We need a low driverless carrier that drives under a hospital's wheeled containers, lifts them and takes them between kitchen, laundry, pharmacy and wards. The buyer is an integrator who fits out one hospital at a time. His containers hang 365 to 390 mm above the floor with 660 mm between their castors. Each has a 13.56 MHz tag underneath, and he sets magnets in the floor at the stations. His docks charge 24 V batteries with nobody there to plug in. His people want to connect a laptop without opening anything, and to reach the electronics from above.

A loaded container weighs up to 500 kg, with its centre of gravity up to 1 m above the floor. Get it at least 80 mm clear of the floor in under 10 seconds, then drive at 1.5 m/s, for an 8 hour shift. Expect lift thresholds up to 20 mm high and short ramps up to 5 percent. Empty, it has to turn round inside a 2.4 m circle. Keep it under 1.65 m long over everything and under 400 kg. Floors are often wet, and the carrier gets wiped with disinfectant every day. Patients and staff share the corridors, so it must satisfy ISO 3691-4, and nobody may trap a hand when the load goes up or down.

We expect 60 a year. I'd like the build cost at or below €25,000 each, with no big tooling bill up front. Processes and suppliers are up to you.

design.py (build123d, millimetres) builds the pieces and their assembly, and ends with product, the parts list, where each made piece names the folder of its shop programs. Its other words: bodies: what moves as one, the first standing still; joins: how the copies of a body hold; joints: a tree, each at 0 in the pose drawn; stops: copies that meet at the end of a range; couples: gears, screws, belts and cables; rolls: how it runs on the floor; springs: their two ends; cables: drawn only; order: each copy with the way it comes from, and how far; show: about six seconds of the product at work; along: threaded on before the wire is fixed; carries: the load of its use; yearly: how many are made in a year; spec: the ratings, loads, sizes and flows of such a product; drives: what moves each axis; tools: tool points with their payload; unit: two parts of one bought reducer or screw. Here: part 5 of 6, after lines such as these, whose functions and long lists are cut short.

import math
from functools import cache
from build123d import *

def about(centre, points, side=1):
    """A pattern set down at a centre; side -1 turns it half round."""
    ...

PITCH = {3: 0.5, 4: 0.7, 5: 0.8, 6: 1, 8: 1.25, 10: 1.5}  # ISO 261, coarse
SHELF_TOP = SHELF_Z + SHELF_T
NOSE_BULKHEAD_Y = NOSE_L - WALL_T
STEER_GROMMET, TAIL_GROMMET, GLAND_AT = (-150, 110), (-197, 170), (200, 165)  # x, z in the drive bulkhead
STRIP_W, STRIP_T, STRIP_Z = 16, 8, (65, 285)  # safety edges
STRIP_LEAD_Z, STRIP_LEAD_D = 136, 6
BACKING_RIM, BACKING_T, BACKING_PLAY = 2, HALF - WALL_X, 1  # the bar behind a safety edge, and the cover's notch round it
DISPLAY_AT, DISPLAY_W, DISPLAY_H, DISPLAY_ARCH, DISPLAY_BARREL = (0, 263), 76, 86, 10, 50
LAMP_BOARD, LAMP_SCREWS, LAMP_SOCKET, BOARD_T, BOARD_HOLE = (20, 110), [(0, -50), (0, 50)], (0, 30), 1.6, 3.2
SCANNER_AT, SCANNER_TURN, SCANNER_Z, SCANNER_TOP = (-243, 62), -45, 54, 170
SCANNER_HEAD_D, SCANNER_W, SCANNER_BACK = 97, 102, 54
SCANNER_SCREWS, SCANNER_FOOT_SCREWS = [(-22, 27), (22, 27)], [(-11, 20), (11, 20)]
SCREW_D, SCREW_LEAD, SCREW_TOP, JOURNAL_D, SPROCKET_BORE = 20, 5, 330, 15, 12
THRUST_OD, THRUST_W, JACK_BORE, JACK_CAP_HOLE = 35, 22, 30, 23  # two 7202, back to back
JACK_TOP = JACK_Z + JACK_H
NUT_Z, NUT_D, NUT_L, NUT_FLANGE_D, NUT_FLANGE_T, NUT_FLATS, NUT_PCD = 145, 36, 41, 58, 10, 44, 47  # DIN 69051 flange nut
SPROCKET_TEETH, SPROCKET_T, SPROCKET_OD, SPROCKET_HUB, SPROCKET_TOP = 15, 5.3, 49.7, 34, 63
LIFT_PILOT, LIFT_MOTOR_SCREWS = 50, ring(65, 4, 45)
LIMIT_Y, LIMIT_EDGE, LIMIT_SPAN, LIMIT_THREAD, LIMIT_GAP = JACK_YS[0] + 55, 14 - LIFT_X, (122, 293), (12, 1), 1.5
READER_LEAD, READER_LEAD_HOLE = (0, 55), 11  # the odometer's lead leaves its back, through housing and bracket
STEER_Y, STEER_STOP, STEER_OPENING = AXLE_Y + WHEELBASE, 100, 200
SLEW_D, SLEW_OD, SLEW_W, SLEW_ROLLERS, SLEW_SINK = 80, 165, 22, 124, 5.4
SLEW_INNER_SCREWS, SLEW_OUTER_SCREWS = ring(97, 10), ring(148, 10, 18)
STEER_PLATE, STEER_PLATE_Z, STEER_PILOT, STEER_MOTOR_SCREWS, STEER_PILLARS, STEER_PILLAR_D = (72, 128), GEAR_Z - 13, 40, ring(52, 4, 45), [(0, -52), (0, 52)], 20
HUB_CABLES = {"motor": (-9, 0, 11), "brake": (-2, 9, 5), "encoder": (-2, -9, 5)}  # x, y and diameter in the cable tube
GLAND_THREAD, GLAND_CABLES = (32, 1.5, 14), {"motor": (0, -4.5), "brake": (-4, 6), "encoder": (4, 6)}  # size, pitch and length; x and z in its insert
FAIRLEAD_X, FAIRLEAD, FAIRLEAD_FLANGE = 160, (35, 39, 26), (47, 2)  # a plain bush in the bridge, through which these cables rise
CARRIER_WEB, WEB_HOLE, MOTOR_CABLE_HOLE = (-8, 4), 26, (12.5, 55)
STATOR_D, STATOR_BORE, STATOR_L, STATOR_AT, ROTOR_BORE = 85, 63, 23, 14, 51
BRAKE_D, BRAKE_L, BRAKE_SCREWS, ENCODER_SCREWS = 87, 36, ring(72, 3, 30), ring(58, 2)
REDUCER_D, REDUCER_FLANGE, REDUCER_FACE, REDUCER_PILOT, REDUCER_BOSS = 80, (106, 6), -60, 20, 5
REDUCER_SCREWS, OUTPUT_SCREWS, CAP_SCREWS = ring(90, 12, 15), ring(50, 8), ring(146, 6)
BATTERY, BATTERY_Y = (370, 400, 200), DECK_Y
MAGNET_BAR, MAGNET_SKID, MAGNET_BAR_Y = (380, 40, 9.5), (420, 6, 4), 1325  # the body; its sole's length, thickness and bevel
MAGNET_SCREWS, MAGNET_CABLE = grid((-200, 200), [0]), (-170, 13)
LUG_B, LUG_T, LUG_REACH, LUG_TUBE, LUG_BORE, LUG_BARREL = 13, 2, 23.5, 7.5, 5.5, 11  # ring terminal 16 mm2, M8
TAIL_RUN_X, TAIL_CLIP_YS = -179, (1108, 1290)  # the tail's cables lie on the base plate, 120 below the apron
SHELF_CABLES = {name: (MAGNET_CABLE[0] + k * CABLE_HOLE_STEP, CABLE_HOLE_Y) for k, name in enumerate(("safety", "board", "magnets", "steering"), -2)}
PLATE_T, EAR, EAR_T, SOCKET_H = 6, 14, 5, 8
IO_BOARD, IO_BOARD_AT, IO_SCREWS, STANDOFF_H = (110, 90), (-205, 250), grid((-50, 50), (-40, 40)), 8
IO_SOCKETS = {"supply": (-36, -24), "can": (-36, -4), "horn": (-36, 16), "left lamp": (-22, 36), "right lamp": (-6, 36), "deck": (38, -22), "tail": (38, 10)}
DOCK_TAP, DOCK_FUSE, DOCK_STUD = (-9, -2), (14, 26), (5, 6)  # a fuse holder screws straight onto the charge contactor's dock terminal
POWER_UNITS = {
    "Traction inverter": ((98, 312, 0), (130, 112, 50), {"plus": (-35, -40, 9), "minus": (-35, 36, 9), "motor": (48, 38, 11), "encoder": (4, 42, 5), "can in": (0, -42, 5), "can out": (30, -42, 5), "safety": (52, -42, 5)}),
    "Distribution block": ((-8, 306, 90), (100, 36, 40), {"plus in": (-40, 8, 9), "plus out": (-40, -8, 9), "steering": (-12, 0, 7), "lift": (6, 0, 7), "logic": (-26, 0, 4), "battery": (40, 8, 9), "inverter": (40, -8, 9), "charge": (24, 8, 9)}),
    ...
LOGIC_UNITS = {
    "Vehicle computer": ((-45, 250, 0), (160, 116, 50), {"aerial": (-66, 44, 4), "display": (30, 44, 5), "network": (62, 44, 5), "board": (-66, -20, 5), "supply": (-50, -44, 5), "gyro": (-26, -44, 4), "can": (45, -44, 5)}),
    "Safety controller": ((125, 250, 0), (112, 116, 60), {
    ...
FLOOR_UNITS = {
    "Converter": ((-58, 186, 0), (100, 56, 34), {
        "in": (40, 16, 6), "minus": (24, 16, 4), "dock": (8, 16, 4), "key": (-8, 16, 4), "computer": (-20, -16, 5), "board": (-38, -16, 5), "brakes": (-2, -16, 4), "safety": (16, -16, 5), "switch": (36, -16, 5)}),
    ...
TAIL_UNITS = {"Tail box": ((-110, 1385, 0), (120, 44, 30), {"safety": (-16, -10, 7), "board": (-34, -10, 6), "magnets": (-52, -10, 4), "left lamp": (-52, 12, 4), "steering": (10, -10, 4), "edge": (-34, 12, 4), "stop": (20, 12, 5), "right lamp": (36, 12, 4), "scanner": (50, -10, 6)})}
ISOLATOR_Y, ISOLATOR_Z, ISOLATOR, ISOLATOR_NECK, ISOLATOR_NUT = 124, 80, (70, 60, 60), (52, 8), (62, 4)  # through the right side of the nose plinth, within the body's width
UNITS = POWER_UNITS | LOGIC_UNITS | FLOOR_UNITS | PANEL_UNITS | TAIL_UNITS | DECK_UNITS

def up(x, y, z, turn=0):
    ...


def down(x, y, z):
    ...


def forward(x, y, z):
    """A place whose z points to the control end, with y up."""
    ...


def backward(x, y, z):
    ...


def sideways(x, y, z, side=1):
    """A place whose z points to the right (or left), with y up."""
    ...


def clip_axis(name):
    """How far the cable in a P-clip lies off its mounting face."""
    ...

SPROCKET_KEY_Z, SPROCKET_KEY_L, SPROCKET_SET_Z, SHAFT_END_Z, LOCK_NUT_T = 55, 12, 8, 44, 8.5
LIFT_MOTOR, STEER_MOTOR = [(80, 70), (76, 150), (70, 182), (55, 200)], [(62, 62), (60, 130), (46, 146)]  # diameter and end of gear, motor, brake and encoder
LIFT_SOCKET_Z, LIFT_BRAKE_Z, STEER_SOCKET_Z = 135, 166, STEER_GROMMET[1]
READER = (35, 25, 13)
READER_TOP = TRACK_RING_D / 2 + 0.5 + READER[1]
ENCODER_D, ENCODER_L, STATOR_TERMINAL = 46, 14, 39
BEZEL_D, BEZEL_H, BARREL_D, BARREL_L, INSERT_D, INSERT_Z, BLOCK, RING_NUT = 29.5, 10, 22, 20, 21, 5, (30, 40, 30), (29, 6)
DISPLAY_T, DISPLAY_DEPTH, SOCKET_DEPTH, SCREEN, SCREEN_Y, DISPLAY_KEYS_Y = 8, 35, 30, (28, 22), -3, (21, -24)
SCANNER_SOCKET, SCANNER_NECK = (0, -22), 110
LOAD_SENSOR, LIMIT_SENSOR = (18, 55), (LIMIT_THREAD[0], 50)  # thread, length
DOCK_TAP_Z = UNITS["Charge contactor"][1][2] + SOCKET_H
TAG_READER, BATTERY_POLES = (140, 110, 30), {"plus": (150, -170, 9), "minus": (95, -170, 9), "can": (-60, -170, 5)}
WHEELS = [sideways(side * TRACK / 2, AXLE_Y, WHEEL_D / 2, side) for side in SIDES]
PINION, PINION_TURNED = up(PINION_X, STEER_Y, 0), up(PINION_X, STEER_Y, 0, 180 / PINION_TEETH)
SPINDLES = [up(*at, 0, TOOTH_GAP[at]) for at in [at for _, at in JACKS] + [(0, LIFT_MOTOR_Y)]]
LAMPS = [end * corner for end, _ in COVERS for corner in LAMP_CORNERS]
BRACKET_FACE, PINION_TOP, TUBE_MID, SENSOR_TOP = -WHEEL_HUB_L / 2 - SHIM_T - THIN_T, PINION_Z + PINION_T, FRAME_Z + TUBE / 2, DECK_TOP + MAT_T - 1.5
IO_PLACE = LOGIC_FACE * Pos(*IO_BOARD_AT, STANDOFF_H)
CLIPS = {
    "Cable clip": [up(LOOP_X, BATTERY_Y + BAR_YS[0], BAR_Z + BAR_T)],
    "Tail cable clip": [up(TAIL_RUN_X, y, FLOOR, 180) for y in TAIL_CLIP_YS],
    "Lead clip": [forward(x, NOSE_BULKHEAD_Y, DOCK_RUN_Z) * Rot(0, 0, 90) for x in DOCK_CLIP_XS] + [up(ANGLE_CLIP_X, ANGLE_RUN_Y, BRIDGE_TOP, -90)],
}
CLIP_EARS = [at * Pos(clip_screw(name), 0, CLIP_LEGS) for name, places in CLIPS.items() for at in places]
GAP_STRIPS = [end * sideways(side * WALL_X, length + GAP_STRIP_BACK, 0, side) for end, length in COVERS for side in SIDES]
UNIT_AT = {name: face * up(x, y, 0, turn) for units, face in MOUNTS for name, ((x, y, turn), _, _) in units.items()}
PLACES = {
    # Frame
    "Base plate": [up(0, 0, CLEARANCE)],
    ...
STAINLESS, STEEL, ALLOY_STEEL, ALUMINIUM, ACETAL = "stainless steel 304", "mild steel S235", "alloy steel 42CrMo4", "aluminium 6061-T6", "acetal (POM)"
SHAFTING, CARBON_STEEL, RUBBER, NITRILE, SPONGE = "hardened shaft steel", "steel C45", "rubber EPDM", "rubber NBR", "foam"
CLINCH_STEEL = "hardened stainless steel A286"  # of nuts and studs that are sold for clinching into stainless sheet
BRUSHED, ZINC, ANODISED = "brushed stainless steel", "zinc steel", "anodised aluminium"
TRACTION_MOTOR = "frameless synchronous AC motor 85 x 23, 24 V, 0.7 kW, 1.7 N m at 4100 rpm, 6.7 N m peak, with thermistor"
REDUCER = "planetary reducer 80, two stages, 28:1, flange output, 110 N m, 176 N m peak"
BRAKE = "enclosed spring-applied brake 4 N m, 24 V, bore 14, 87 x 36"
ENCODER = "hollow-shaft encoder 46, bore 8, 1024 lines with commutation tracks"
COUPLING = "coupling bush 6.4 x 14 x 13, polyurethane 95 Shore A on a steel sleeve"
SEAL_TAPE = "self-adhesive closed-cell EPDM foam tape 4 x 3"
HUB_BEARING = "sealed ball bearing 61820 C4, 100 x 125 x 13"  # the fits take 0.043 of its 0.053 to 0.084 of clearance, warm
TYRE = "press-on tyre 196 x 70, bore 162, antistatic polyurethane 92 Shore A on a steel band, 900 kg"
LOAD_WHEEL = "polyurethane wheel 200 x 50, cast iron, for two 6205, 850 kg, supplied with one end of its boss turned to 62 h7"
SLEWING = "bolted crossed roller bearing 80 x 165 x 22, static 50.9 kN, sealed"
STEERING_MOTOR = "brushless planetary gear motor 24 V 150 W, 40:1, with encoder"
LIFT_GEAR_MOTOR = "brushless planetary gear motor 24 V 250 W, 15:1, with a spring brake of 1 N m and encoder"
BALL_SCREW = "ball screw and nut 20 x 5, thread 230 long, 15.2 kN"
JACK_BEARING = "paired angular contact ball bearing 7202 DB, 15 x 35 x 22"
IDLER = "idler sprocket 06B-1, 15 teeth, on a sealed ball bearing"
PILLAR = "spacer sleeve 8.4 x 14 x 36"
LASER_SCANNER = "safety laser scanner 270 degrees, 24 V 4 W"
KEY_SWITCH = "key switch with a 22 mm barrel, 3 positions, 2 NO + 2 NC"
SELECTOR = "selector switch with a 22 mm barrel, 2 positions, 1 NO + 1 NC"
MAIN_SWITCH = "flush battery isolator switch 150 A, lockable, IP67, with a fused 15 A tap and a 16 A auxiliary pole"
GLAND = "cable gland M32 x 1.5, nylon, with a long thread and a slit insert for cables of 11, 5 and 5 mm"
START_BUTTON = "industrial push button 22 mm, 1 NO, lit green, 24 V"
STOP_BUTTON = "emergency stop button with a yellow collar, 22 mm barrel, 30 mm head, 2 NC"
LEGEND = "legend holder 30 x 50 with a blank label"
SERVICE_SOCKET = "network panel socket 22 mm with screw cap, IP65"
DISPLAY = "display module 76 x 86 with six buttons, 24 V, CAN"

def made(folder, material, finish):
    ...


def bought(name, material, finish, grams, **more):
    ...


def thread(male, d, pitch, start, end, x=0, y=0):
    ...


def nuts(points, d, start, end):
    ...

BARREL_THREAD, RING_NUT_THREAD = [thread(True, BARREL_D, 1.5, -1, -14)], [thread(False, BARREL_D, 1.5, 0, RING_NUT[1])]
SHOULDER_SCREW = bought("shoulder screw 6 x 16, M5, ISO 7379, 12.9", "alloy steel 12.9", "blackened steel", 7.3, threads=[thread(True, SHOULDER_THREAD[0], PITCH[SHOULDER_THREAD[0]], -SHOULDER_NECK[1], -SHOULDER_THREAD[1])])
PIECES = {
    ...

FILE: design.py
    "Cable gland": bought(GLAND, "PA6", "light grey plastic", 38, threads=[thread(True, *GLAND_THREAD[:2], 0, -GLAND_THREAD[2])]),
    "Cable gland nut": bought(GLAND, "PA6", "light grey plastic", 5.5, threads=[thread(False, *GLAND_THREAD[:2], 0, 7)]),
    # Under the floor
    "Anti-tip pad": made("anti_tip_pad", ACETAL, "black plastic"),
    "Pad washer": {"bought": "ISO7089 M6"},
    "Pad screw": {"bought": "ISO7380 M6x12"},
    "Magnet bar": bought("magnet sensor bar 420 mm for flush mounting, 24 V, CAN, potted", "aluminium", "black plastic", 600),
    "Magnet bar screw": {"bought": "ISO10642 M5x16"},
    "Charge block": made("charge_block", ACETAL, "black plastic"),
    "Charge contact": made("charge_contact", "copper", "copper"),
    "Contact screw": {"bought": "ISO10642 M8x45", "material": "brass", "finish": "brass"},
    "Contact sleeve": bought("spacer sleeve 8.4 x 12 x 16", "brass", "brass", 7.8),
    "Contact washer": {"bought": "ISO7089 M8", "material": "brass", "finish": "brass"},
    "Contact nut": {"bought": "ISO4032 M8", "material": "brass", "finish": "brass"},
    "Cable lug": bought("bare ring terminal 16 mm2, M8", "copper, tinned", "tin", 4.5),
    "Charge block washer": {"bought": "ISO7089 M6"},
    "Charge block screw": {"bought": "ISO4762 M6x20"},
    # Load wheels
    "Wheel bracket": made("wheel_bracket", STEEL, ZINC),
    "Bracket dowel": {"bought": "ISO2338 8x20"},
    "Bracket screw": {"bought": "ISO4762 M10x30"},
    "Axle": made("axle", ALLOY_STEEL, "blackened steel"),
    "Wheel housing": made("wheel_housing", STAINLESS, BRUSHED),
    "Axle shim": bought("support washer 25 x 33 x 1.5", "steel", "steel", 4.3),
    "Axle washer": {"bought": "ISO7089 M20"},
    "Axle nut": {"bought": "ISO10511 M20x1.5"},
    "Wheel centre": bought(LOAD_WHEEL, "cast iron", "grey paint", 2990),
    "Wheel tread": bought(LOAD_WHEEL, "polyurethane", "#a5622a plastic", 390),
    "Wheel bearing inner ring": {"bought": "BEARING 6205"},
    "Wheel bearing outer ring": {"bought": "BEARING 6205"},
    "Wheel spacer": bought("spacer sleeve 25.2 x 32 x 30", "steel", "steel", 70),
    "Odometer ring": bought("magnetic encoder ring 81, bore 62, 32768 steps", "steel", "blackened steel", 160),
    "Odometer reader": bought("magnetic encoder reader, incremental, 24 V, IP67", "zinc", "zinc", 40),
    "Odometer screw": {"bought": "ISO4762 M3x20"},
    # Hub drive
    "Hub carrier": made("hub_carrier", ALUMINIUM, ANODISED),
    "End shield": made("end_shield", CARBON_STEEL, "blackened steel"),
    "Rotor shaft": made("rotor_shaft", ALLOY_STEEL, "steel"),
    "Wheel hub": made("wheel_hub", CARBON_STEEL, "blackened steel"),
    "Hub spacer": made("hub_spacer", ALUMINIUM, "aluminium"),
    "Hub shim": bought("laminated shim 100.2 x 107, bought 2 thick in leaves of 0.05 and peeled to fit", "steel", "steel", 8.7),
    "Hub cap": made("hub_cap", ALUMINIUM, ANODISED),
    "Stator stack": bought(TRACTION_MOTOR, "laminated silicon steel", "steel", 330),
    "Stator windings": bought(TRACTION_MOTOR, "copper, potted", "copper", 230),
    "Rotor": bought(TRACTION_MOTOR, "steel ring with neodymium magnets", "nickel", 190),
    "Shaft bearing inner ring": {"bought": "BEARING 6002"},
    "Shaft bearing outer ring": {"bought": "BEARING 6002"},
    "Wave washer": bought("wave spring washer for a 32 mm bearing, 31.6 x 26.4 x 0.4, 50 N", "spring steel", "bright steel", 0.74, flexible=True),
    "Cable sleeve": bought("rubber sealing sleeve for an 11 mm cable in a 12.5 mm hole", "rubber NBR", "black rubber", 0.6),
    "Shaft key": bought("parallel key DIN 6885 A 5 x 5 x 14", "steel", "steel", 2.5),
    "Shield screw": {"bought": "ISO4762 M4x16"},
    "Brake body": bought(BRAKE, "steel", ZINC, 1080, threads=nuts(ENCODER_SCREWS, 3, BRAKE_L, BRAKE_L - 8)),
    "Brake disc": bought(BRAKE, "steel hub, aluminium disc with linings", "blackened steel", 90),
    "Brake screw": {"bought": "ISO4762 M4x45"},
    "Encoder case": bought(ENCODER, "aluminium", "black plastic", 45),
    "Encoder disc": bought(ENCODER, "aluminium", "steel", 8),
    "Encoder screw": {"bought": "ISO4762 M3x8"},
    "Hub bearing inner ring": bought(HUB_BEARING, "bearing steel", "steel", 130),
    "Hub bearing outer ring": bought(HUB_BEARING, "bearing steel", "steel", 180),
    "Hub seal": bought("radial shaft seal 110 x 130 x 8, NBR", "rubber NBR", "black rubber", 45),
    "Tyre band": bought(TYRE, "steel", "steel", 1440),
    "Drive tyre": bought(TYRE, "polyurethane", "#a5622a plastic", 590),
    "Reducer case": bought(REDUCER, "steel", "blackened steel", 1150),
    "Reducer output": bought(REDUCER, "steel", "steel", 620, threads=nuts(OUTPUT_SCREWS, 6, REDUCER_FACE, REDUCER_FACE + 15)),
    "Reducer sun": bought(REDUCER, "steel", "steel", 60),
    "Reducer screw": {"bought": "ISO4762 M4x16"},
    "Coupling sleeve": bought(COUPLING, "steel", ZINC, 4.7),
    "Coupling bush": bought(COUPLING, "polyurethane rubber", "#a5622a rubber", 1.2),
    "Cap O-ring": {"bought": "ORING 125x2"},
    "Hub cap screw": {"bought": "ISO4762 M6x16"},
    "Output screw": {"bought": "ISO4762 M6x25"},
    # Steering
    "Fork cheek": made("fork_cheek", STEEL, ZINC),
    "Tyre guard": made("tyre_guard", STAINLESS, BRUSHED),
    "Guard screw": {"bought": "ISO7380 M5x10"},
    "Carrier screw": {"bought": "ISO4762 M6x35"},
    "Cheek dowel": {"bought": "ISO2338 8x24"},
    "Steering gear": made("steering_gear", ALLOY_STEEL, "blackened steel"),
    "Cheek screw": {"bought": "ISO4762 M10x25"},
    "Stop dog": {"bought": "ISO4762 M10x16"},
    "Cable tube": made("cable_tube", ALUMINIUM, ANODISED),
    "Cable bush": bought("slit strain relief insert for a 32 mm bore, for cables of 11, 5 and 5 mm", "rubber NBR", "black rubber", 12),
    "Cable tube screw": {"bought": "ISO4762 M4x16"},
    "Slewing inner ring": bought(SLEWING, "bearing steel", "ground steel", 1121, threads=nuts(SLEW_INNER_SCREWS, 5, SLEW_W, 0)),
    "Slewing outer ring": bought(SLEWING, "bearing steel", "ground steel", 1479),
    "Outer ring screw": {"bought": "ISO4762 M5x25"},
    "Bearing spigot": made("bearing_spigot", STEEL, ZINC),
    "Bridge": made("bridge", STEEL, ZINC),
    "Inner ring screw": {"bought": "ISO4762 M5x30"},
    "Stop post": made("stop_post", STEEL, ZINC),
    "Stop post screw": {"bought": "ISO4762 M8x35"},
    "Angle ring": bought("magnetic encoder ring 81, bore 40, absolute 18 bit", "steel", "blackened steel", 300),
    "Angle reader": bought("magnetic encoder reader, absolute, 24 V, CAN, IP67", "zinc", "zinc", 40),
    "Angle reader screw": {"bought": "ISO4762 M3x20"},
    "Steering motor plate": made("steering_motor_plate", STEEL, ZINC),
    "Steering motor": bought(STEERING_MOTOR, "aluminium", "black paint", 1750, threads=nuts(STEER_MOTOR_SCREWS, 4, 0, 14)),
    "Steering motor shaft": bought(STEERING_MOTOR, "steel", "steel", 80, threads=nuts([(0, 0)], 6, PINION_TOP - 0.5 - STEER_PLATE_Z, PINION_TOP - 16.5 - STEER_PLATE_Z)),
    "Steering motor screw": {"bought": "ISO10642 M4x20"},
    "Pinion key": bought("parallel key DIN 6885 A 5 x 5 x 14", "steel", "steel", 2.5),
    "Steering pinion": made("steering_pinion", ALLOY_STEEL, "blackened steel"),
    "Pinion washer": bought("large washer ISO 7094 M6", "steel", ZINC, 5),
    "Pinion screw": {"bought": "ISO4762 M6x16"},
    "Steering pillar": bought("spacer sleeve 8.4 x 20 x 48", "steel", ZINC, 97),
    "Steering pillar washer": {"bought": "ISO7089 M8"},
    "Steering pillar screw": {"bought": "ISO4762 M8x75"},
    "Bridge leg": made("bridge_leg", STEEL, ZINC),
    "Leg screw": {"bought": "ISO10642 M8x25"},
    "Bridge dowel": {"bought": "ISO2338 8x24"},
    "Bridge screw": {"bought": "ISO4762 M8x30"},
    "Fairlead": bought("flanged plain bush 35 x 39 x 26, flange 47, plastic", "PA6", "dark grey plastic", 10.3),
    # Jacks and chain
    "Jack pillar": bought(PILLAR, "steel", ZINC, 28),
    "Jack housing": made("jack_housing", ALUMINIUM, ANODISED),
    "Jack cap": made("jack_cap", STAINLESS, BRUSHED),
    "Jack screw": {"bought": "ISO4762 M8x75"},
    "Jack bearing inner ring": bought(JACK_BEARING, "bearing steel", "steel", 32),
    "Jack bearing outer ring": bought(JACK_BEARING, "bearing steel", "steel", 60),
    "Ball screw": bought(BALL_SCREW, "bearing steel", "bright steel", 600, threads=[thread(True, SCREW_D, SCREW_LEAD, 0, SCREW_TOP - JACK_TOP), thread(True, JOURNAL_D, 1, SPROCKET_TOP - JACK_TOP, 1 - THRUST_W)]),
    "Ball nut": bought(BALL_SCREW, "bearing steel", "grey steel", 338, threads=[thread(False, SCREW_D, SCREW_LEAD, -NUT_FLANGE_T, NUT_L)]),
    "Lock nut": bought("self-locking slotted shaft nut GUK M15x1, 24 x 8.5", "steel", ZINC, 16, threads=[thread(False, JOURNAL_D, 1, 0, LOCK_NUT_T)]),
    "Screw cover": bought("telescopic spiral spring cover 24 x 35, 25 to 200 long", "spring steel", "blackened steel", 70),
    "Nut sleeve": made("nut_sleeve", ALUMINIUM, ANODISED),
    "Nut cushion": made("nut_cushion", NITRILE, "black rubber"),
    "Ball nut screw": SHOULDER_SCREW,
    "Sprocket": bought("sprocket 06B-1, 15 teeth, supplied with bore 12, keyway 4 and a shortened hub", "steel C45", "steel", 120, threads=[{"male": False, "d": 5, "pitch": PITCH[5], "from": [0, SPROCKET_HUB / 2, SPROCKET_SET_Z], "to": [0, SPROCKET_BORE / 2, SPROCKET_SET_Z]}]),
    "Sprocket key": bought("parallel key DIN 6885 A 4 x 4 x 12", "steel", "steel", 1.4),
    "Sprocket set screw": {"bought": "ISO4026 M5x10"},
    "Motor pillar": bought(PILLAR, "steel", ZINC, 28),
    "Lift motor plate": made("lift_motor_plate", STEEL, ZINC),
    "Lift motor": bought(LIFT_GEAR_MOTOR, "aluminium", "black paint", 4400, threads=nuts(LIFT_MOTOR_SCREWS, 6, 0, 14)),
    "Lift motor shaft": bought(LIFT_GEAR_MOTOR, "steel", "steel", 100),
    "Lift motor screw": {"bought": "ISO4762 M6x20"},
    "Tension washer": bought("heavy washer DIN 7349, 8.4 x 21 x 4", "steel", ZINC, 9),
    "Tension screw": {"bought": "ISO4762 M8x60"},
    "Idler hub": bought(IDLER, "steel", "steel", 35),
    "Idler wheel": bought(IDLER, "steel C45", "steel", 65),
    "Idler screw": {"bought": "ISO4762 M8x25"},
    "Chain": bought("roller chain 06B-1, simplex, 232 pitches", "steel", "grey steel", 900),  # it pulls 210 N under the full load, and breaks at 8.9 kN
    "Chain guide": made("chain_guide", ACETAL, "white plastic"),
    "Chain guide screw": {"bought": "ISO10642 M4x12"},
    "Limit switch": bought("inductive switch M12, steel only, range 4 mm, 24 V", "brass", "nickel", 25, threads=[thread(True, *LIMIT_THREAD, 0, -LIMIT_SENSOR[1])]),
    "Limit switch nut": bought("sensor nut M12x1", "brass", "nickel", 4, threads=[thread(False, *LIMIT_THREAD, 0, 4)]),
    # Guides
    "Post foot": made("post_foot", STEEL, ZINC),
    "Guide post": made("guide_post", SHAFTING, "ground steel"),
    "Post screw": {"bought": "ISO10642 M8x25"},
    "Post foot screw": {"bought": "ISO4762 M6x20"},
    "Guide bush": made("guide_bush", ACETAL, "white plastic"),
    "Slotted bush": made("slotted_bush", ACETAL, "white plastic"),
    "Guide sleeve": made("guide_sleeve", ALUMINIUM, ANODISED),
    "Bush washer": {"bought": "ISO7089 M6"},
    "Bush screw": {"bought": "ISO4762 M6x25"},
    "Stop disc": made("stop_disc", STEEL, ZINC),
    "Stop disc screw": {"bought": "ISO10642 M8x20"},
    # Deck
    "Lift rail": made("lift_rail", STAINLESS, BRUSHED),
    "End tube": made("end_tube", STAINLESS, BRUSHED),
    "Middle tube": made("middle_tube", STAINLESS, BRUSHED),
    "Lift pad": made("lift_pad", STAINLESS, BRUSHED),
    "Sensor lug": made("sensor_lug", STAINLESS, BRUSHED),
    "Load sensor": bought("inductive switch M18, range 8 mm, 24 V", "brass", "black plastic", 55, threads=[thread(True, 18, 1, 0, -LOAD_SENSOR[1])]),
    "Load sensor nut": bought("sensor nut M18x1", "brass", "nickel", 8, threads=[thread(False, 18, 1, 0, 4)]),
    "Sensor seal": bought("rubber sealing sleeve for an M18 sensor in a 24 mm hole", RUBBER, "black rubber", 1.4),
    "Sleeve screw": {"bought": "ISO4762 M6x20"},
    "Strut shim": bought("shim ring 6 x 12 x 1, steel, DIN 988", "steel", "steel", 0.66),
    "Strut screw": SHOULDER_SCREW,
    "Deck hood": made("deck_hood", STAINLESS, BRUSHED),
    "Ball corner": bought("weld-in ball corner R12 x 3", STAINLESS, BRUSHED, 4),
    "Deck mat": made("deck_mat", RUBBER, "#6f7375 rubber"),
    "Apron plate": made("apron_plate", STAINLESS, BRUSHED),
    "Apron": made("apron", RUBBER, "black rubber"),
    "Hatch ledge": made("hatch_ledge", STAINLESS, BRUSHED),
    "Hatch gasket": made("hatch_gasket", SPONGE, "black rubber"),
    "Hood screw": {"bought": "ISO10642 M4x10", "finish": BRUSHED},
    "Hatch": made("hatch", STAINLESS, BRUSHED),
    "Window stud": {"bought": "STUD M4x16", "material": CLINCH_STEEL, "finish": BRUSHED},
    "Window gasket": made("window_gasket", SPONGE, "black rubber"),
    "Reader window": made("reader_window", ACETAL, "#b9b9b4 plastic"),
    "Tag reader": bought("radio tag reader 13.56 MHz, 24 V, CAN", "PBT", "dark grey plastic", 520),
    "Reader nut": {"bought": "ISO4032 M4"},
    "Hatch screw": {"bought": "ISO10642 M4x8", "finish": BRUSHED},
    # Battery and electrics
    "Battery tray": made("battery_tray", STAINLESS, BRUSHED),
    "Tray screw": {"bought": "ISO4762 M8x12"},
    "Tray nut": {"bought": "CLINCH M6", "material": CLINCH_STEEL, "finish": BRUSHED},
    "Duct": bought("slotted wiring duct 28 x 60, self-adhesive", "PVC", "grey plastic", 110),
    "Battery": bought("lithium iron phosphate battery 25.6 V 160 Ah with protection, thermistors and CAN", "steel", "#2c4f86 paint", 45000),
    "Battery bar": made("battery_bar", STAINLESS, BRUSHED),
    "Battery pad": bought("self-adhesive foam pad 60 x 30 x 6", "foam", "black rubber", 1.5),
    "Battery bar screw": {"bought": "ISO4762 M6x12"},
    "Cable clip": bought("rubber-lined cable clamp for 6 mm, for one M5 screw", "steel", ZINC, 5),
    "Tail cable clip": bought("rubber-lined cable clamp for 13 mm, for one M5 screw", "steel", ZINC, 7.5),
    "Lead clip": bought("rubber-lined cable clamp for 4 mm, for one M5 screw", "steel", ZINC, 4),
    "Cable clip washer": {"bought": "ISO7089 M5"},
    "Cable clip screw": {"bought": "ISO4762 M5x8"},
    "Power plate": made("power_plate", ALUMINIUM, "aluminium"),
    "Power plate screw": {"bought": "ISO4762 M6x16"},
    "Logic plate": made("logic_plate", ALUMINIUM, "aluminium"),
    "Logic plate screw": {"bought": "ISO4762 M4x10"},
    "Traction inverter": bought("AC traction inverter 24 V, 45 A, 150 A peak, IP65, with logic supply input, precharge and safe torque off", "aluminium", "aluminium", 1500),
    "Distribution block": bought("two-pole distribution block 160 A with branch fuses", "PA6", "grey plastic", 350),
    "Second contactor": bought("DC contactor 125 A, coil 24 V, with mirror contact", "PA6", "black plastic", 430),
    "First contactor": bought("DC contactor 125 A, coil 24 V, with mirror contact", "PA6", "black plastic", 430),
    "Brake relay": bought("two-channel safety relay 24 V for two spring brakes, with release inputs", "PA6", "yellow plastic", 190),
    "Isolator": bought(MAIN_SWITCH, "PA6", "red plastic", 320, threads=[{"male": True, "d": ISOLATOR_NECK[0], "pitch": 1.5, "from": [ISOLATOR[0] / 2, 0, ISOLATOR[2] / 2], "to": [ISOLATOR[0] / 2 + ISOLATOR_NECK[1], 0, ISOLATOR[2] / 2]}]),
    "Isolator nut": bought(MAIN_SWITCH, "PA6", "black plastic", 4, threads=[thread(False, ISOLATOR_NECK[0], 1.5, 0, ISOLATOR_NUT[1])]),
    "Main fuse": bought("fuse holder with a 125 A strip fuse", "PA6", "black plastic", 110),
    "Steering drive": bought("servo drive 24 V, 10 A, 25 A peak, IP65, with logic supply input, precharge and safe torque off", "aluminium", "#2f5d8c paint", 400),
    "Lift drive": bought("servo drive 24 V, 15 A, 40 A peak, IP65, with logic supply input, precharge, dynamic brake and safe torque off", "aluminium", "#2f5d8c paint", 420),
    "Vehicle computer": bought("fanless vehicle computer 24 V 25 W with WLAN and CAN", "aluminium", "dark grey paint", 1300),
    "Safety controller": bought("safety controller 24 V with speed monitor", "PA6", "yellow plastic", 550),
    "Network switch": bought("network switch, 5 ports, 24 V", "aluminium", "#2f7d4f paint", 260),
    "Converter": bought("DC converter 18 to 36 V in, two inputs with diodes, 24 V 10 A out, with remote on and off", "aluminium", "aluminium", 450),
    "Rescue battery": bought("buffer battery module 24 V 1 Ah, lithium iron phosphate, with charger, protection and thermistor", "ABS", "grey plastic", 430),
    "Charge contactor": bought("DC contactor 100 A, coil 24 V, with an M5 tap on one terminal", "PA6", "black plastic", 400, threads=nuts([DOCK_TAP], DOCK_STUD[0], DOCK_TAP_Z, DOCK_TAP_Z - SOCKET_H)),
    "Dock fuse": bought("terminal fuse holder M5 with a 15 A fuse, 58 V DC", "PA6", "black plastic", 9, threads=[thread(True, DOCK_STUD[0], PITCH[DOCK_STUD[0]], 0, -DOCK_STUD[1])]),
    "Gyro": bought("yaw rate gyro 24 V, CAN", "aluminium", "orange paint", 90),
    "Horn": bought("voice and warning sounder 24 V 3 W", "ABS", "black plastic", 110),
    "Tail box": bought("junction box, 9 sockets, IP67", "PA6", "grey plastic", 240),
    "Deck box": bought("junction box, 6 sockets, IP67", "PA6", "grey plastic", 150),
    "Power unit screw": {"bought": "ISO4762 M4x10"},
    "Logic unit screw": {"bought": "ISO4762 M4x10"},
    "Floor unit screw": {"bought": "ISO4762 M4x12"},
    "Tail box screw": {"bought": "ISO4762 M4x10"},
    "Deck box screw": {"bought": "ISO4762 M4x10"},
    "Standoff": bought("hexagon standoff M3 x 8, male and female", "brass", "nickel", 1.6, threads=[thread(True, 3, PITCH[3], 0, -5), thread(False, 3, PITCH[3], STANDOFF_H, STANDOFF_H - 6)]),
    "IO board": made("io_board", "FR4", "green"),
    "IO board screw": {"bought": "ISO4762 M3x6"},
    # Scanners
    "Scanner housing": bought(LASER_SCANNER, "aluminium", "yellow paint", 600, threads=[{"male": False, "d": 5, "pitch": PITCH[5], "from": [x, SCANNER_BACK, SHELF_TOP + z], "to": [x, SCANNER_BACK - 10, SHELF_TOP + z]} for x, z in SCANNER_SCREWS]),
    "Scanner head": bought(LASER_SCANNER, "PC", "#0c0c0e plastic", 200),
    "Scanner bracket": made("scanner_bracket", ALUMINIUM, ANODISED),
    "Scanner screw": {"bought": "ISO4762 M5x16"},
    "Scanner foot screw": {"bought": "ISO4762 M4x12"},
    # Covers, lamps and controls
    "Nose wall": made("nose_wall", STAINLESS, BRUSHED),
    "Nose lid": made("nose_lid", STAINLESS, BRUSHED),
    "Tail wall": made("tail_wall", STAINLESS, BRUSHED),
    "Tail lid": made("tail_lid", STAINLESS, BRUSHED),
    "Nose lid seal": bought(f"{SEAL_TAPE}, 1620 long", SPONGE, "black rubber", 3),
    "Tail lid seal": bought(f"{SEAL_TAPE}, 770 long", SPONGE, "black rubber", 1.4),
    "Lid lug": made("lid_lug", STAINLESS, BRUSHED),
    "Cover screw": {"bought": "ISO7380 M5x8", "finish": BRUSHED},
    "Lid screw": {"bought": "ISO7380 M5x12", "finish": BRUSHED},
    "Side strip": bought("self-adhesive safety edge 16 x 8 x 220 with end resistor, IP65", RUBBER, "black rubber", 36),
    "Lamp lens": made("lamp_lens", "PETG", "#5cff9a plastic"),
    "Lamp board": made("lamp_board", "FR4", "white"),
    "Lamp screw": {"bought": "TAPPING 2.9x9.5"},
    "Control plate": made("control_plate", STAINLESS, BRUSHED),
    "Legend holder": bought(LEGEND, "PA6", "black plastic", 2),
    "Legend label": bought(LEGEND, "PA6", "white plastic", 0.5),
    "Key switch body": bought(KEY_SWITCH, "PA6", "dark grey steel", 14, threads=BARREL_THREAD),
    "Key switch lock": bought(KEY_SWITCH, "zinc", "chrome", 24),
    "Key switch nut": bought(KEY_SWITCH, "PA6", "grey plastic", 3, threads=RING_NUT_THREAD),
    "Key switch contacts": bought(KEY_SWITCH, "PA6", "grey plastic", 28),
    "Selector body": bought(SELECTOR, "PA6", "dark grey steel", 14, threads=BARREL_THREAD),
    "Selector knob": bought(SELECTOR, "PA6", "black plastic", 7),
    "Selector nut": bought(SELECTOR, "PA6", "grey plastic", 3, threads=RING_NUT_THREAD),
    "Selector contacts": bought(SELECTOR, "PA6", "grey plastic", 28),
    "Start button body": bought(START_BUTTON, "PA6", "#1f9e52 plastic", 14, threads=BARREL_THREAD),
    "Start button lens": bought(START_BUTTON, "PC", "#5cff9a plastic", 2.5),
    "Start button nut": bought(START_BUTTON, "PA6", "grey plastic", 3, threads=RING_NUT_THREAD),
    "Start button contacts": bought(START_BUTTON, "PA6", "grey plastic", 28),
    "Stop button body": bought(STOP_BUTTON, "PA6", "#e0a90a plastic", 14, threads=BARREL_THREAD),
    "Stop button head": bought(STOP_BUTTON, "PA6", "#b3161c plastic", 9),
    "Stop button nut": bought(STOP_BUTTON, "PA6", "grey plastic", 3, threads=RING_NUT_THREAD),
    "Stop button contacts": bought(STOP_BUTTON, "PA6", "grey plastic", 28),
    "Stop plate": bought("yellow plate for a stop button, 66 mm", "PVC", "#e0a90a plastic", 6),
    "Service socket": bought(SERVICE_SOCKET, "PA6", "black plastic", 25, threads=BARREL_THREAD),
    "Service socket nut": bought(SERVICE_SOCKET, "PA6", "black plastic", 3, threads=RING_NUT_THREAD),
    "Display case": bought(DISPLAY, "PC", "#101114 plastic", 120, threads=[thread(True, DISPLAY_BARREL, 1.5, -1, -20)]),
    "Display screen": bought(DISPLAY, "PC", "#3f6d7c plastic", 3),
    "Display keys": bought(DISPLAY, "PC", "light grey plastic", 1),
    "Display nut": bought(DISPLAY, "PA6", "black plastic", 8, threads=[thread(False, DISPLAY_BARREL, 1.5, 0, RING_NUT[1])]),
    "Aerial": bought("WLAN dome aerial 2.4 and 5 GHz, 87 mm", "ASA", "#d9d9d4 plastic", 90),
    "Aerial screw": {"bought": "ISO7380 M4x10", "finish": BRUSHED},
    "Aerial nut": {"bought": "ISO4032 M4"},
}


def every(*pieces):
    """All copies of these pieces."""
    return [f"{piece}-{k + 1}" for piece in pieces for k in range(len(PLACES[piece]))]


def share(k, of, *pieces):
    """The copies of these pieces that belong to the k-th of so many like groups."""
    return [name for piece in pieces for n in [len(PLACES[piece]) // of] for name in every(piece)[k * n:(k + 1) * n]]


def pairs(first, second, how):
    """Joins each copy of the first piece to its share of the second's copies."""
    a, b = every(first), every(second)
    return [[a[k * len(a) // max(len(a), len(b))], b[k * len(b) // max(len(a), len(b))], how] for k in range(max(len(a), len(b)))]


def put(copies, way=(0, 0, 1), travel=60):
    return {"put": copies, "from": list(way), "travel": travel}


def group(name, *steps):
    """Built aside; a step may be a list of steps."""
    return {"group": name, "steps": [s for step in steps for s in (step if isinstance(step, list) else [step])]}


def axis(place, way=1):
    return tuple(Plane(place).z_dir * way)


UP, DOWN, RIGHT, LEFT, BACK, FRONT = (0, 0, 1), (0, 0, -1), (1, 0, 0), (-1, 0, 0), (0, 1, 0), (0, -1, 0)


def load_wheel(k):
    own, out, inward = lambda *pieces: share(k, 2, *pieces), axis(WHEELS[k]), axis(WHEELS[k], -1)
    bearing = lambda n: share(2 * k + n, 4, "Wheel bearing inner ring", "Wheel bearing outer ring")
    return [
        group(f"wheel {k + 1}", put(own("Wheel centre", "Wheel tread")), put(bearing(0), inward), put(own("Wheel spacer"), out), put(bearing(1), out), put(own("Odometer ring"), inward)),
        group(f"load wheel {k + 1}", put(own("Wheel bracket")), put(own("Wheel housing"), out, 100), put(own("Odometer reader"), out, 100), put(own("Odometer screw"), out, 100),
              put(own("Axle shim"), out, 100), put([f"@wheel {k + 1}"], out, 100), put(own("Axle"), out, 150), put(own("Axle washer"), inward), put(own("Axle nut"), inward)),
        put(own("Bracket dowel"), UP, 320), put([f"@load wheel {k + 1}"], UP, 340), put(own("Bracket screw"), UP, 320)]


def sprocket(k):
    """Key, sprocket and set screw on the k-th spindle."""
    spindle = Plane(SPINDLES[k])
    return [{"put": share(k, 5, "Sprocket key"), "path": [list(spindle.x_dir * 6), [0, 0, -40]]}, put(share(k, 5, "Sprocket"), DOWN), put(share(k, 5, "Sprocket set screw"), spindle.y_dir, 70)]


def jack(k):
    own = lambda *pieces: share(k, 4, *pieces)
    return [
        group(f"spindle {k + 1}", put(own("Ball screw", "Ball nut")), put(own("Nut cushion")[:1], UP, 220), put(own("Nut sleeve"), UP, 220), put(own("Ball nut screw"), DOWN, 130), put(own("Screw cover"), DOWN, 130)),
        group(f"jack {k + 1}", put(own("Jack housing")), put(own("Jack bearing inner ring", "Jack bearing outer ring")), put(own("Jack cap")), put([f"@spindle {k + 1}"], UP, 100), put(own("Lock nut"), DOWN), sprocket(k)),
        put(own("Jack pillar"), UP, 320), put([f"@jack {k + 1}"], UP, 320), put(own("Jack screw"), UP, 330), put(own("Nut cushion")[1:])]


def guide(k):
    own, bush = lambda *pieces: share(k, 4, *pieces), share(k // 2, 2, "Slotted bush" if k % 2 else "Guide bush")
    return [
        group(f"post {k + 1}", put(own("Post foot")), put(own("Guide post")), put(own("Post screw"), DOWN)), put([f"@post {k + 1}"], UP, 320), put(own("Post foot screw"), UP, 320),
        group(f"guide {k + 1}", put(own("Guide sleeve")), put(bush, DOWN, 100), put(own("Bush washer"), DOWN), put(own("Bush screw"), DOWN)), put([f"@guide {k + 1}"], UP, 300),
        put(own("Stop disc"), UP, 80), put(own("Stop disc screw"), UP, 90)]


def gap_strip(k):
    own, inward = lambda *pieces: share(k, 4, *pieces), axis(GAP_STRIPS[k], -1)
    return [put(own("Gap strip"), UP, 180), put(own("Gap strip washer"), inward, 30), put(own("Gap strip screw"), inward, 30)]


def clip(k, travel=30):
    """The k-th of all P-clips, with its washer and screw."""
    return [put([every(*pieces)[k]], axis(CLIP_EARS[k]), travel) for pieces in (CLIPS, ["Cable clip washer"], ["Cable clip screw"])]


def switch(name, face, k=None, way=FRONT):
    """A 22 mm switch: the head from outside, nut and contacts from inside."""
    own, inside = (lambda *pieces: every(*pieces) if k is None else share(k, 2, *pieces)), [-v for v in way]
    count = len(own(f"{name} body"))
    return [*(put([own(f"{name} body")[n], own(f"{name} {face}")[n]], way) for n in range(count)), put(own(f"{name} nut"), inside, 250), put(own(f"{name} contacts"), inside, 250)]


def lamp(k):
    inward = Plane(LAMPS[k]).y_dir
    return [put(share(k, 4, "Lamp lens"), inward, 280), put(share(k, 4, "Lamp board"), inward, 280), put(share(k, 4, "Lamp screw"), inward, 280)]


def scanner(k):
    own, back = lambda *pieces: share(k, 2, *pieces), Plane(PLACES["Scanner bracket"][k]).y_dir
    return [group(f"scanner {k + 1}", put(own("Scanner housing", "Scanner head")), put(own("Scanner bracket"), back), put(own("Scanner screw"), back)), put([f"@scanner {k + 1}"], UP, 300), put(own("Scanner foot screw"), UP, 240)]


# Screws in metal are fitted with medium-strength thread locker; the charging contacts' are locked by their second nuts.
ORDER = [
    *(put(every(piece), UP, 320) for piece in ("Base plate", "Tail plinth", "Left wall", "Tail shelf", "Right wall", "Nose bulkhead", "Drive bulkhead", "Nose plinth", "Nose shelf", "Strip backing", "Cover post", "Limit bracket")),
    put(every("Cover rib")[:2], UP, 220), *(step for k in range(4) for step in gap_strip(k)),
    put(every("Grommet"), BACK, 30), put(every("Shelf grommet"), UP, 30), put(every("Cable gland"), FRONT, 30), put(every("Cable gland nut"), BACK, 30),
    put(every("Anti-tip pad", "Magnet bar"), DOWN), put(every("Pad washer"), DOWN), put(every("Pad screw", "Magnet bar screw"), DOWN),
    {"put": every("Isolator"), "path": [[-30, 0, 0], [0, 0, 300]]}, put(every("Isolator nut"), RIGHT),
    group("charge block", put(every("Charge block")), put(every("Charge contact"), DOWN), put(every("Contact screw"), DOWN), put(every("Contact sleeve")), put(every("Contact washer")), put(every("Contact nut")[:2]),
          put(every("Cable lug")), put(every("Contact nut")[2:])),
    put(["@charge block"], UP, 320), put(every("Charge block washer"), UP, 320), put(every("Charge block screw"), UP, 320), *(step for k in range(1, 5) for step in clip(k)),
    put(every("Chain guide"), UP, 320), put(every("Chain guide screw"), UP, 320),
    *(step for k in range(4) for step in guide(k)), *load_wheel(0), *load_wheel(1),
    group("rotor", put(every("Rotor shaft")), put(every("Rotor"), RIGHT, 130)),
    group("shield", put(every("End shield")), put(every("Wave washer"), LEFT), put(share(1, 2, "Shaft bearing inner ring", "Shaft bearing outer ring"), LEFT)),
    group("drive wheel", put(every("Wheel hub")), put(every("Tyre band", "Drive tyre"), LEFT, 100), put(share(0, 2, "Hub bearing inner ring", "Hub bearing outer ring"), LEFT),
          put(every("Hub spacer"), RIGHT), put(share(1, 2, "Hub bearing inner ring", "Hub bearing outer ring"), RIGHT), put(every("Hub seal"), RIGHT)),
    group("cap", put(every("Hub cap")), [put(share(k, len(OUTPUT_SCREWS), "Coupling sleeve", "Coupling bush"), LEFT) for k in range(len(OUTPUT_SCREWS))]),
    group("cheek", put(every("Fork cheek")), put(every("Tyre guard"), LEFT), put(every("Guard screw"), LEFT, 100)),
    group("steering motor", put(every("Steering motor", "Steering motor shaft")), put(every("Steering motor plate")), put(every("Steering motor screw")),
          {"put": every("Pinion key"), "path": [list(Plane(PINION_TURNED).x_dir * 6), [0, 0, 40]]}, put(every("Steering pinion")), put(every("Pinion washer")), put(every("Pinion screw")), put(every("Steering pillar"), UP, 80)),
    group("bridge", put(every("Bridge")), put(every("Stop post"), DOWN), put(every("Stop post screw")), put(every("Fairlead")), clip(5)),
    group("drive unit",
          put(every("Hub carrier")), put(share(0, 2, "Shaft bearing inner ring", "Shaft bearing outer ring"), RIGHT, 100), put(every("Stator stack", "Stator windings"), RIGHT, 100), put(["@rotor"], RIGHT, 120),
          put(["@shield"], RIGHT, 100), put(every("Shield screw"), RIGHT, 90), put(every("Cable sleeve")),
          {"put": ["Shaft key-1"], "path": [[0, 6, 0], [-50, 0, 0]]}, {"put": ["Shaft key-2"], "path": [[0, 6, 0], [60, 0, 0]]},
          put(every("Brake body", "Brake disc"), RIGHT, 80), put(every("Brake screw"), RIGHT, 80), put(every("Encoder disc", "Encoder case"), RIGHT), put(every("Encoder screw"), RIGHT),
          put(every("Hub shim"), LEFT, 100), put(["@drive wheel"], LEFT, 100), put(every("Reducer case", "Reducer output", "Reducer sun"), LEFT), put(every("Reducer screw"), LEFT), put(every("Cap O-ring"), LEFT), put(["@cap"], LEFT),
          put(every("Hub cap screw", "Output screw"), LEFT), put(["@cheek"], RIGHT, 180), put(every("Carrier screw"), RIGHT, 110), put(every("Cheek dowel")), put(every("Steering gear")),
          put(every("Cheek screw", "Stop dog")), put(every("Cable tube")), put(every("Cable tube screw"), UP, 90), put(every("Slewing inner ring", "Slewing outer ring"), UP, 80), put(every("Outer ring screw"), UP, 90),
          put(every("Bearing spigot")), put(["@bridge"], UP, 80), put(every("Inner ring screw")), put(every("Angle ring")), put(every("Angle reader")), put(every("Angle reader screw")),
          put(every("Cable bush")), put(["@steering motor"], LEFT, 140), put(every("Steering pillar washer")), put(every("Steering pillar screw"), UP, 110)),
    put(every("Bridge leg"), UP, 320), put(every("Leg screw"), DOWN), put(every("Bridge dowel"), UP, 120), put(["@drive unit"], UP, 340), put(every("Bridge screw"), UP, 120),
    *(step for k in range(4) for step in jack(k)),
    group("lift motor", put(every("Lift motor", "Lift motor shaft")), put(every("Lift motor plate"), DOWN), put(every("Lift motor screw"), DOWN), sprocket(4)),
    put(every("Motor pillar"), UP, 320), put(["@lift motor"], UP, 320), put(every("Tension washer"), UP, 280), put(every("Tension screw"), UP, 330),
    *(put(share(k, 2, "Idler hub", "Idler wheel"), UP, 320) for k in range(2)), put(every("Idler screw"), UP, 330), {"put": every("Chain"), "in_place": "threaded"},
    put(every("Limit switch"), BACK), put(every("Limit switch nut"), BACK),
    group("power plate", put(every("Power plate")), put(every(*POWER_UNITS), UP, 90), put(every("Power unit screw"), UP, 100)), put(["@power plate"], UP, 320), put(every("Power plate screw"), UP, 320),
    put(every(*FLOOR_UNITS, *TAIL_UNITS), UP, 320), put(every("Floor unit screw", "Tail box screw", "Dock fuse"), UP, 320),
    *scanner(0), *scanner(1),
    group("logic plate", put(every("Logic plate")), put(every(*LOGIC_UNITS, "Standoff"), FRONT, 90), put(every("IO board"), FRONT, 90), put(every("Logic unit screw", "IO board screw"), FRONT, 100)),
    put(["@logic plate"], FRONT, 240), put(every("Logic plate screw"), FRONT, 240),
    group("tray", put(every("Battery tray")), put(every("Tray nut"), DOWN), put(["Duct-1"], RIGHT), put(["Duct-2"], LEFT)), put(["@tray"], UP, 320), put(every("Tray screw"), UP, 320),
    put(every("Battery"), UP, 320), *(group(f"bar {k + 1}", put(share(k, 2, "Battery bar")), put(share(k, 2, "Battery pad"), DOWN)) for k in range(2)), put(["@bar 1"], UP, 120), put(["@bar 2"], UP, 120),
    put(every("Battery bar screw"), UP, 120), *clip(0, 120),
    group("lift frame", put(every("Lift rail")), put(every("End tube", "Middle tube")), put(every("Sensor lug", "Lift pad"), DOWN), put(every("Load sensor"), UP, 70), put(every("Load sensor nut")[:4], UP, 70),
          put(every("Load sensor nut")[4:], DOWN), put(every("Deck box"), UP), put(every("Deck box screw"), BACK)),
    put(["@lift frame"], UP, 80), put(every("Strut shim"), UP, 80), put(every("Sleeve screw", "Strut screw"), UP, 80),
    group("nose", put(every("Nose wall")), lamp(0), lamp(1), put(every("Control plate"), FRONT), [put(share(k, 5, "Legend holder", "Legend label"), FRONT) for k in range(5)],
          switch("Key switch", "lock"), switch("Selector", "knob"), switch("Start button", "lens"), put(["Stop plate-1"], FRONT), switch("Stop button", "head", 0),
          put(every("Service socket"), FRONT), put(every("Service socket nut"), BACK, 250), put(every("Display case", "Display screen", "Display keys"), FRONT), put(every("Display nut"), BACK, 250),
          put(every("Aerial"), FRONT), put(every("Aerial screw"), FRONT), put(every("Aerial nut"), BACK, 250)),
    group("tail", put(every("Tail wall")), lamp(2), lamp(3), put(["Stop plate-2"], BACK), switch("Stop button", "head", 1, BACK)),

    put(["Side strip-1"], LEFT), put(["Side strip-2"], RIGHT), put(["@nose"], FRONT, 260), put(["@tail"], BACK, 130),
    group("nose lid", put(every("Nose lid")), put(every("Cover rib")[2:3] + share(0, 2, "Lid lug"), DOWN), put(every("Nose lid seal"), DOWN, 100)), put(["@nose lid"], UP, 100),
    group("tail lid", put(every("Tail lid")), put(every("Cover rib")[3:] + share(1, 2, "Lid lug"), DOWN), put(every("Tail lid seal"), DOWN, 100)), put(["@tail lid"], UP, 100),
    *(put([name for piece in ("Cover screw", "Lid screw") for name, at in zip(every(piece), PLACES[piece]) if at.position.X * way[0] > 0], way) for way in (RIGHT, LEFT)),
    group("hood", put(every("Deck hood")), put(every("Ball corner")), put(every("Hatch ledge", "Apron plate"), DOWN, 220), put(every("Deck mat", "Hatch gasket")), put(["Apron-1"], FRONT), put(["Apron-2"], BACK)),
    put(["@hood"], UP, 240), put(every("Hood screw", "Sensor seal")),
    group("hatch", put(every("Hatch")), put(every("Window stud")), put(every("Window gasket"), DOWN), put(every("Reader window"), DOWN), put(every("Tag reader"), DOWN), put(every("Reader nut"), DOWN)),
    put(["@hatch"]), put(every("Hatch screw")),
]

# All welds are TIG, stitched on the long seams; the hatch's ledge is welded tight all round. The base plate is welded while bolted flat to the table, which keeps its seats in one plane.
JOINS = [
    *(["Base plate-1", name, "weld"] for name in every("Left wall", "Right wall", "Nose bulkhead", "Drive bulkhead", "Nose plinth", "Tail plinth")),
    *([wall, bulkhead, "weld"] for wall in every("Left wall", "Right wall") for bulkhead in every("Nose bulkhead", "Drive bulkhead")),
    ["Nose plinth-1", "Nose shelf-1", "weld"], ["Nose bulkhead-1", "Nose shelf-1", "weld"], ["Tail plinth-1", "Tail shelf-1", "weld"], ["Left wall-1", "Tail shelf-1", "weld"],
    ["Right wall-1", "Tail shelf-1", "weld"], ["Right wall-1", "Tail plinth-1", "weld"],
    *(["Strip backing-1", name, "weld"] for name in ("Left wall-1", "Tail shelf-1", "Cover post-3")), *(["Strip backing-2", name, "weld"] for name in ("Nose plinth-1", "Nose bulkhead-1", "Cover post-1")),  # to the posts from the inside only
    *([post, shelf, "weld"] for k, shelf in enumerate(every("Nose shelf", "Tail shelf")) for post in share(k, 2, "Cover post")),
    *([rib, plate, "weld"] for rib, plate in zip(every("Cover rib"), every("Nose shelf", "Tail shelf", "Nose lid", "Tail lid", "Tail lid"))),
    *([lug, lid, "weld"] for k, lid in enumerate(every("Nose lid", "Tail lid")) for lug in share(k, 2, "Lid lug")),
    ["Left wall-1", "Limit bracket-1", "weld"], *pairs("Deck hood", "Ball corner", "weld"), *pairs("Deck hood", "Hatch ledge", "weld"), *pairs("Deck hood", "Apron plate", "weld"),
    *([rail, tube, "weld"] for rail in every("Lift rail") for tube in every("End tube", "Middle tube")), *pairs("Lift rail", "Sensor lug", "weld"),
    *([pad, "Lift rail-1" if at.position.X > 0 else "Lift rail-2", "weld"] for pad, at in zip(every("Lift pad"), PLACES["Lift pad"])),
    *pairs("Deck hood", "Deck mat", "glue"), *pairs("Apron plate", "Apron", "glue"), *pairs("Strip backing", "Side strip", "glue"), *pairs("Battery tray", "Duct", "glue"),
    ["Hatch ledge-1", "Hatch gasket-1", "glue"], ["Hatch-1", "Window gasket-1", "glue"], ["Nose lid-1", "Nose lid seal-1", "glue"], ["Tail lid-1", "Tail lid seal-1", "glue"],
    *pairs("Battery bar", "Battery pad", "glue"),
    *([lens, wall, "glue"] for k, wall in enumerate(every("Nose wall", "Tail wall")) for lens in share(k, 2, "Lamp lens")),
    ["Stator stack-1", "Hub carrier-1", "glue"], ["Rotor-1", "Rotor shaft-1", "glue"], ["Encoder disc-1", "Rotor shaft-1", "glue"], ["Angle ring-1", "Cable tube-1", "glue"], *pairs("Odometer ring", "Wheel centre", "glue"),
    ["Tyre band-1", "Wheel hub-1", "press"],  # over a knurl, which is drawn smooth
    ["Hub seal-1", "Wheel hub-1", "press"], *pairs("Hub bearing outer ring", "Wheel hub", "press"), *pairs("Wheel bearing outer ring", "Wheel centre", "press"),
    *pairs("Shaft bearing inner ring", "Rotor shaft", "press"), ["Cable sleeve-1", "Hub carrier-1", "press"],
    ["Cable bush-1", "Cable tube-1", "press"], ["Fairlead-1", "Bridge-1", "press"], *pairs("Coupling bush", "Hub cap", "press"), *pairs("Sensor seal", "Deck hood", "press"),
    *pairs("Window stud", "Hatch", "press"), *pairs("Tray nut", "Battery tray", "press"),  # clinched
    *pairs("Bracket dowel", "Base plate", "press"), *pairs("Cheek dowel", "Fork cheek", "press"), *pairs("Bridge dowel", "Bridge leg", "press"),  # all dowels are m6 in H7 and drawn at their nominal size
]

BODIES = {
    "frame": every("Base plate"),
    "deck": every("Lift rail", "End tube", "Middle tube", "Lift pad", "Sensor lug", "Load sensor", "Load sensor nut", "Sensor seal", "Sleeve screw", "Deck hood", "Ball corner", "Deck mat",
                  "Apron plate", "Apron", "Hood screw", "Hatch ledge", "Hatch gasket", "Hatch", "Window stud", "Window gasket",
                  "Reader window", "Tag reader", "Reader nut", "Hatch screw", "Deck box", "Deck box screw", "Ball nut", "Nut sleeve", "Nut cushion", "Ball nut screw", "Strut shim", "Strut screw",
                  "Guide bush", "Slotted bush", "Guide sleeve", "Bush washer", "Bush screw"),
    "fork": every("Steering gear", "Fork cheek", "Tyre guard", "Guard screw", "Cheek dowel", "Cheek screw", "Stop dog", "Cable tube", "Cable bush", "Cable tube screw", "Angle ring", "Slewing outer ring", "Outer ring screw", "Hub carrier", "Carrier screw",
                  "Stator stack", "Stator windings", "Shaft bearing outer ring", "Wave washer", "Cable sleeve", "End shield", "Shield screw", "Brake body", "Brake screw", "Encoder case", "Encoder screw", "Hub bearing inner ring", "Hub spacer", "Hub shim", "Reducer case", "Reducer screw"),
    "drive wheel": every("Wheel hub", "Tyre band", "Drive tyre", "Hub bearing outer ring", "Hub seal", "Hub cap", "Cap O-ring", "Hub cap screw", "Output screw", "Coupling sleeve", "Coupling bush", "Reducer output"),
    "rotor": every("Rotor shaft", "Rotor", "Shaft bearing inner ring", "Shaft key", "Brake disc", "Encoder disc", "Reducer sun"),
    "pinion": every("Steering motor shaft", "Pinion key", "Steering pinion", "Pinion washer", "Pinion screw"),
    "lift shaft": every("Lift motor shaft") + share(4, 5, "Sprocket", "Sprocket key", "Sprocket set screw"),
    **{f"spindle {k + 1}": share(k, 4, "Ball screw", "Jack bearing inner ring", "Lock nut") + share(k, 5, "Sprocket", "Sprocket key", "Sprocket set screw") for k in range(4)},
    **{f"idler {k + 1}": share(k, 2, "Idler wheel") for k in range(2)},
    **{name: share(k, 2, "Wheel centre", "Wheel tread", "Wheel bearing outer ring", "Odometer ring") for k, name in enumerate(("right wheel", "left wheel"))},
}


def hinge(name, on, moves, place, way, **more):
    return {"name": name, "type": "hinge", "on": on, "moves": moves, "at": list(place.position), "axis": list(way), **more}


# Cables. A terminal is a place whose z points along its lead.
BEND, ARC_STEP = 3.4, 30  # radius in diameters; degrees between the points of a bend
RED, BLACK, ORANGE, GREY, YELLOW, VIOLET, GREEN = (f"{colour} rubber" for colour in ("red", "black", "orange", "grey", "yellow", "#6b3fa0", "green"))


def socket(unit, name):
    _, (_, _, height), places = UNITS[unit]
    return UNIT_AT[unit] * Pos(*places[name][:2], height + SOCKET_H)


def pole(name):
    return PLACES["Battery"][0] * Pos(*BATTERY_POLES[name][:2], BATTERY[2] + SOCKET_H)


def io_socket(name):
    return IO_PLACE * Pos(*IO_SOCKETS[name], BOARD_T)


def terminal(piece, number=1):
    """Where the lead leaves a copy of a sensor, switch, lamp or motor."""
    leads = {
        "Cable lug": sideways(LUG_REACH, 0, LUG_TUBE / 2), "Magnet bar": down(MAGNET_CABLE[0], -MAGNET_CABLE[1], -MAGNET_BAR[2] - SOCKET_H),
        "Side strip": down(0, STRIP_LEAD_Z - sum(STRIP_Z) / 2, -BACKING_T), "Scanner housing": up(*SCANNER_SOCKET, SCANNER_TOP + SOCKET_H),
        "Limit switch": down(0, 0, -LIMIT_SENSOR[1]), "Load sensor": down(0, 0, -LOAD_SENSOR[1]), "Tag reader": backward(0, TAG_READER[1] / 2 + SOCKET_H, TAG_READER[2] / 2 + 2),
        "Odometer reader": down(*READER_LEAD, 0), "Angle reader": backward(0, READER_TOP, READER[2] / 2), "Lamp board": down(*LAMP_SOCKET, 0),
        "Dock fuse": up(0, 0, DOCK_FUSE[1]), "Service socket": down(0, 0, -SOCKET_DEPTH), "Display case": down(0, 0, -DISPLAY_DEPTH), "Aerial": down(0, 0, -10),
        "Lift motor": forward(0, -LIFT_MOTOR[1][0] / 2 - 12, LIFT_SOCKET_Z), "Steering motor": forward(0, -STEER_MOTOR[1][0] / 2 - 12, STEER_PLATE_Z - STEER_SOCKET_Z),
        "Stator windings": backward(0, STATOR_TERMINAL, MOTOR_CABLE_HOLE[1] - STATOR_AT), "Brake body": backward(9, BRAKE_D / 2 - 1, 25), "Encoder case": backward(-9, ENCODER_D / 2 - 2, ENCODER_L / 2),
    }
    return PLACES[piece][number - 1] * leads.get(piece, down(0, 0, 6 - BARREL_L - BLOCK[2]))


LIFT_BRAKE = PLACES["Lift motor"][0] * backward(0, LIFT_MOTOR[2][0] / 2 + SOCKET_H, LIFT_BRAKE_Z)
LOOP_Z, TAIL_RUN_Z, ANGLE_RUN_Z = (CLIPS[name][-1].position.Z + clip_axis(name) for name in CLIPS)
DOCK_RUN_Y, ARCH_Z = NOSE_BULKHEAD_Y - clip_axis("Lead clip"), 307


def hub_run(name, aside, top):
    """A hub cable's corners: from the duct through the gland, under the bridge, up through the fairlead, and in an arch into the cable tube."""
    (x, z), (tube_x, tube_y, _) = about(GLAND_AT, [GLAND_CABLES[name]])[0], HUB_CABLES[name]
    rise, y = FAIRLEAD_X + aside, STEER_Y + tube_y
    return [(x, 595, z), (x, 1078, z), (rise, 1130, z), (rise, y, z), (rise, y, ARCH_Z), (tube_x, y, ARCH_Z), "fork", (tube_x, y, top)]


def tail_run(name, aside, top):
    """A tail cable's corners: through the drive bulkhead, down to the clips on the base plate, and up through the tail shelf."""
    (x, z), run, hole = TAIL_GROMMET, TAIL_RUN_X + aside, SHELF_CABLES[name]
    return [(x + 1.5 * aside, 1000, z), (x + 1.5 * aside, 1078, z), (run, 1078, TAIL_RUN_Z), (run, 1306, TAIL_RUN_Z), (*hole, TAIL_RUN_Z), (*hole, top)]


def cable(d, finish, start, end, out, *way, body="frame"):
    """From terminal to terminal with rounded corners. It leaves the first straight for out mm and enters the second from the last number of way;
    between them stand the corners, and a body's name where it passes on to that body."""
    corners = [(body, start.position), (body, (start * Pos(0, 0, out)).position)]
    for corner in way[:-1]:
        if isinstance(corner, str):
            body = corner
        else:
            corners.append((body, Vector(corner)))
    corners += [(body, (end * Pos(0, 0, way[-1])).position), (body, end.position)]
    headings = [(b - a).normalized() for (_, a), (_, b) in zip(corners, corners[1:])]
    through, radius = [(*corners[0], headings[0])], BEND * d
    for (on, corner), before, after in zip(corners[1:], headings, headings[1:]):
        turn = math.radians(before.get_angle(after))
        if turn > 0.01:
            inward, steps = (after - before * before.dot(after)).normalized(), math.ceil(math.degrees(turn) / ARC_STEP - 0.1) or 1
            centre = corner - before * radius * math.tan(turn / 2) + inward * radius
            for a in (turn * k / steps for k in range(steps + 1)):
                through.append((on, centre + (before * math.sin(a) - inward * math.cos(a)) * radius, before * math.cos(a) + inward * math.sin(a)))
    through.append((*corners[-1], headings[-1]))
    return {"d": d, "finish": finish, "through": [[on, list(point), list(heading)] for on, point, heading in through]}
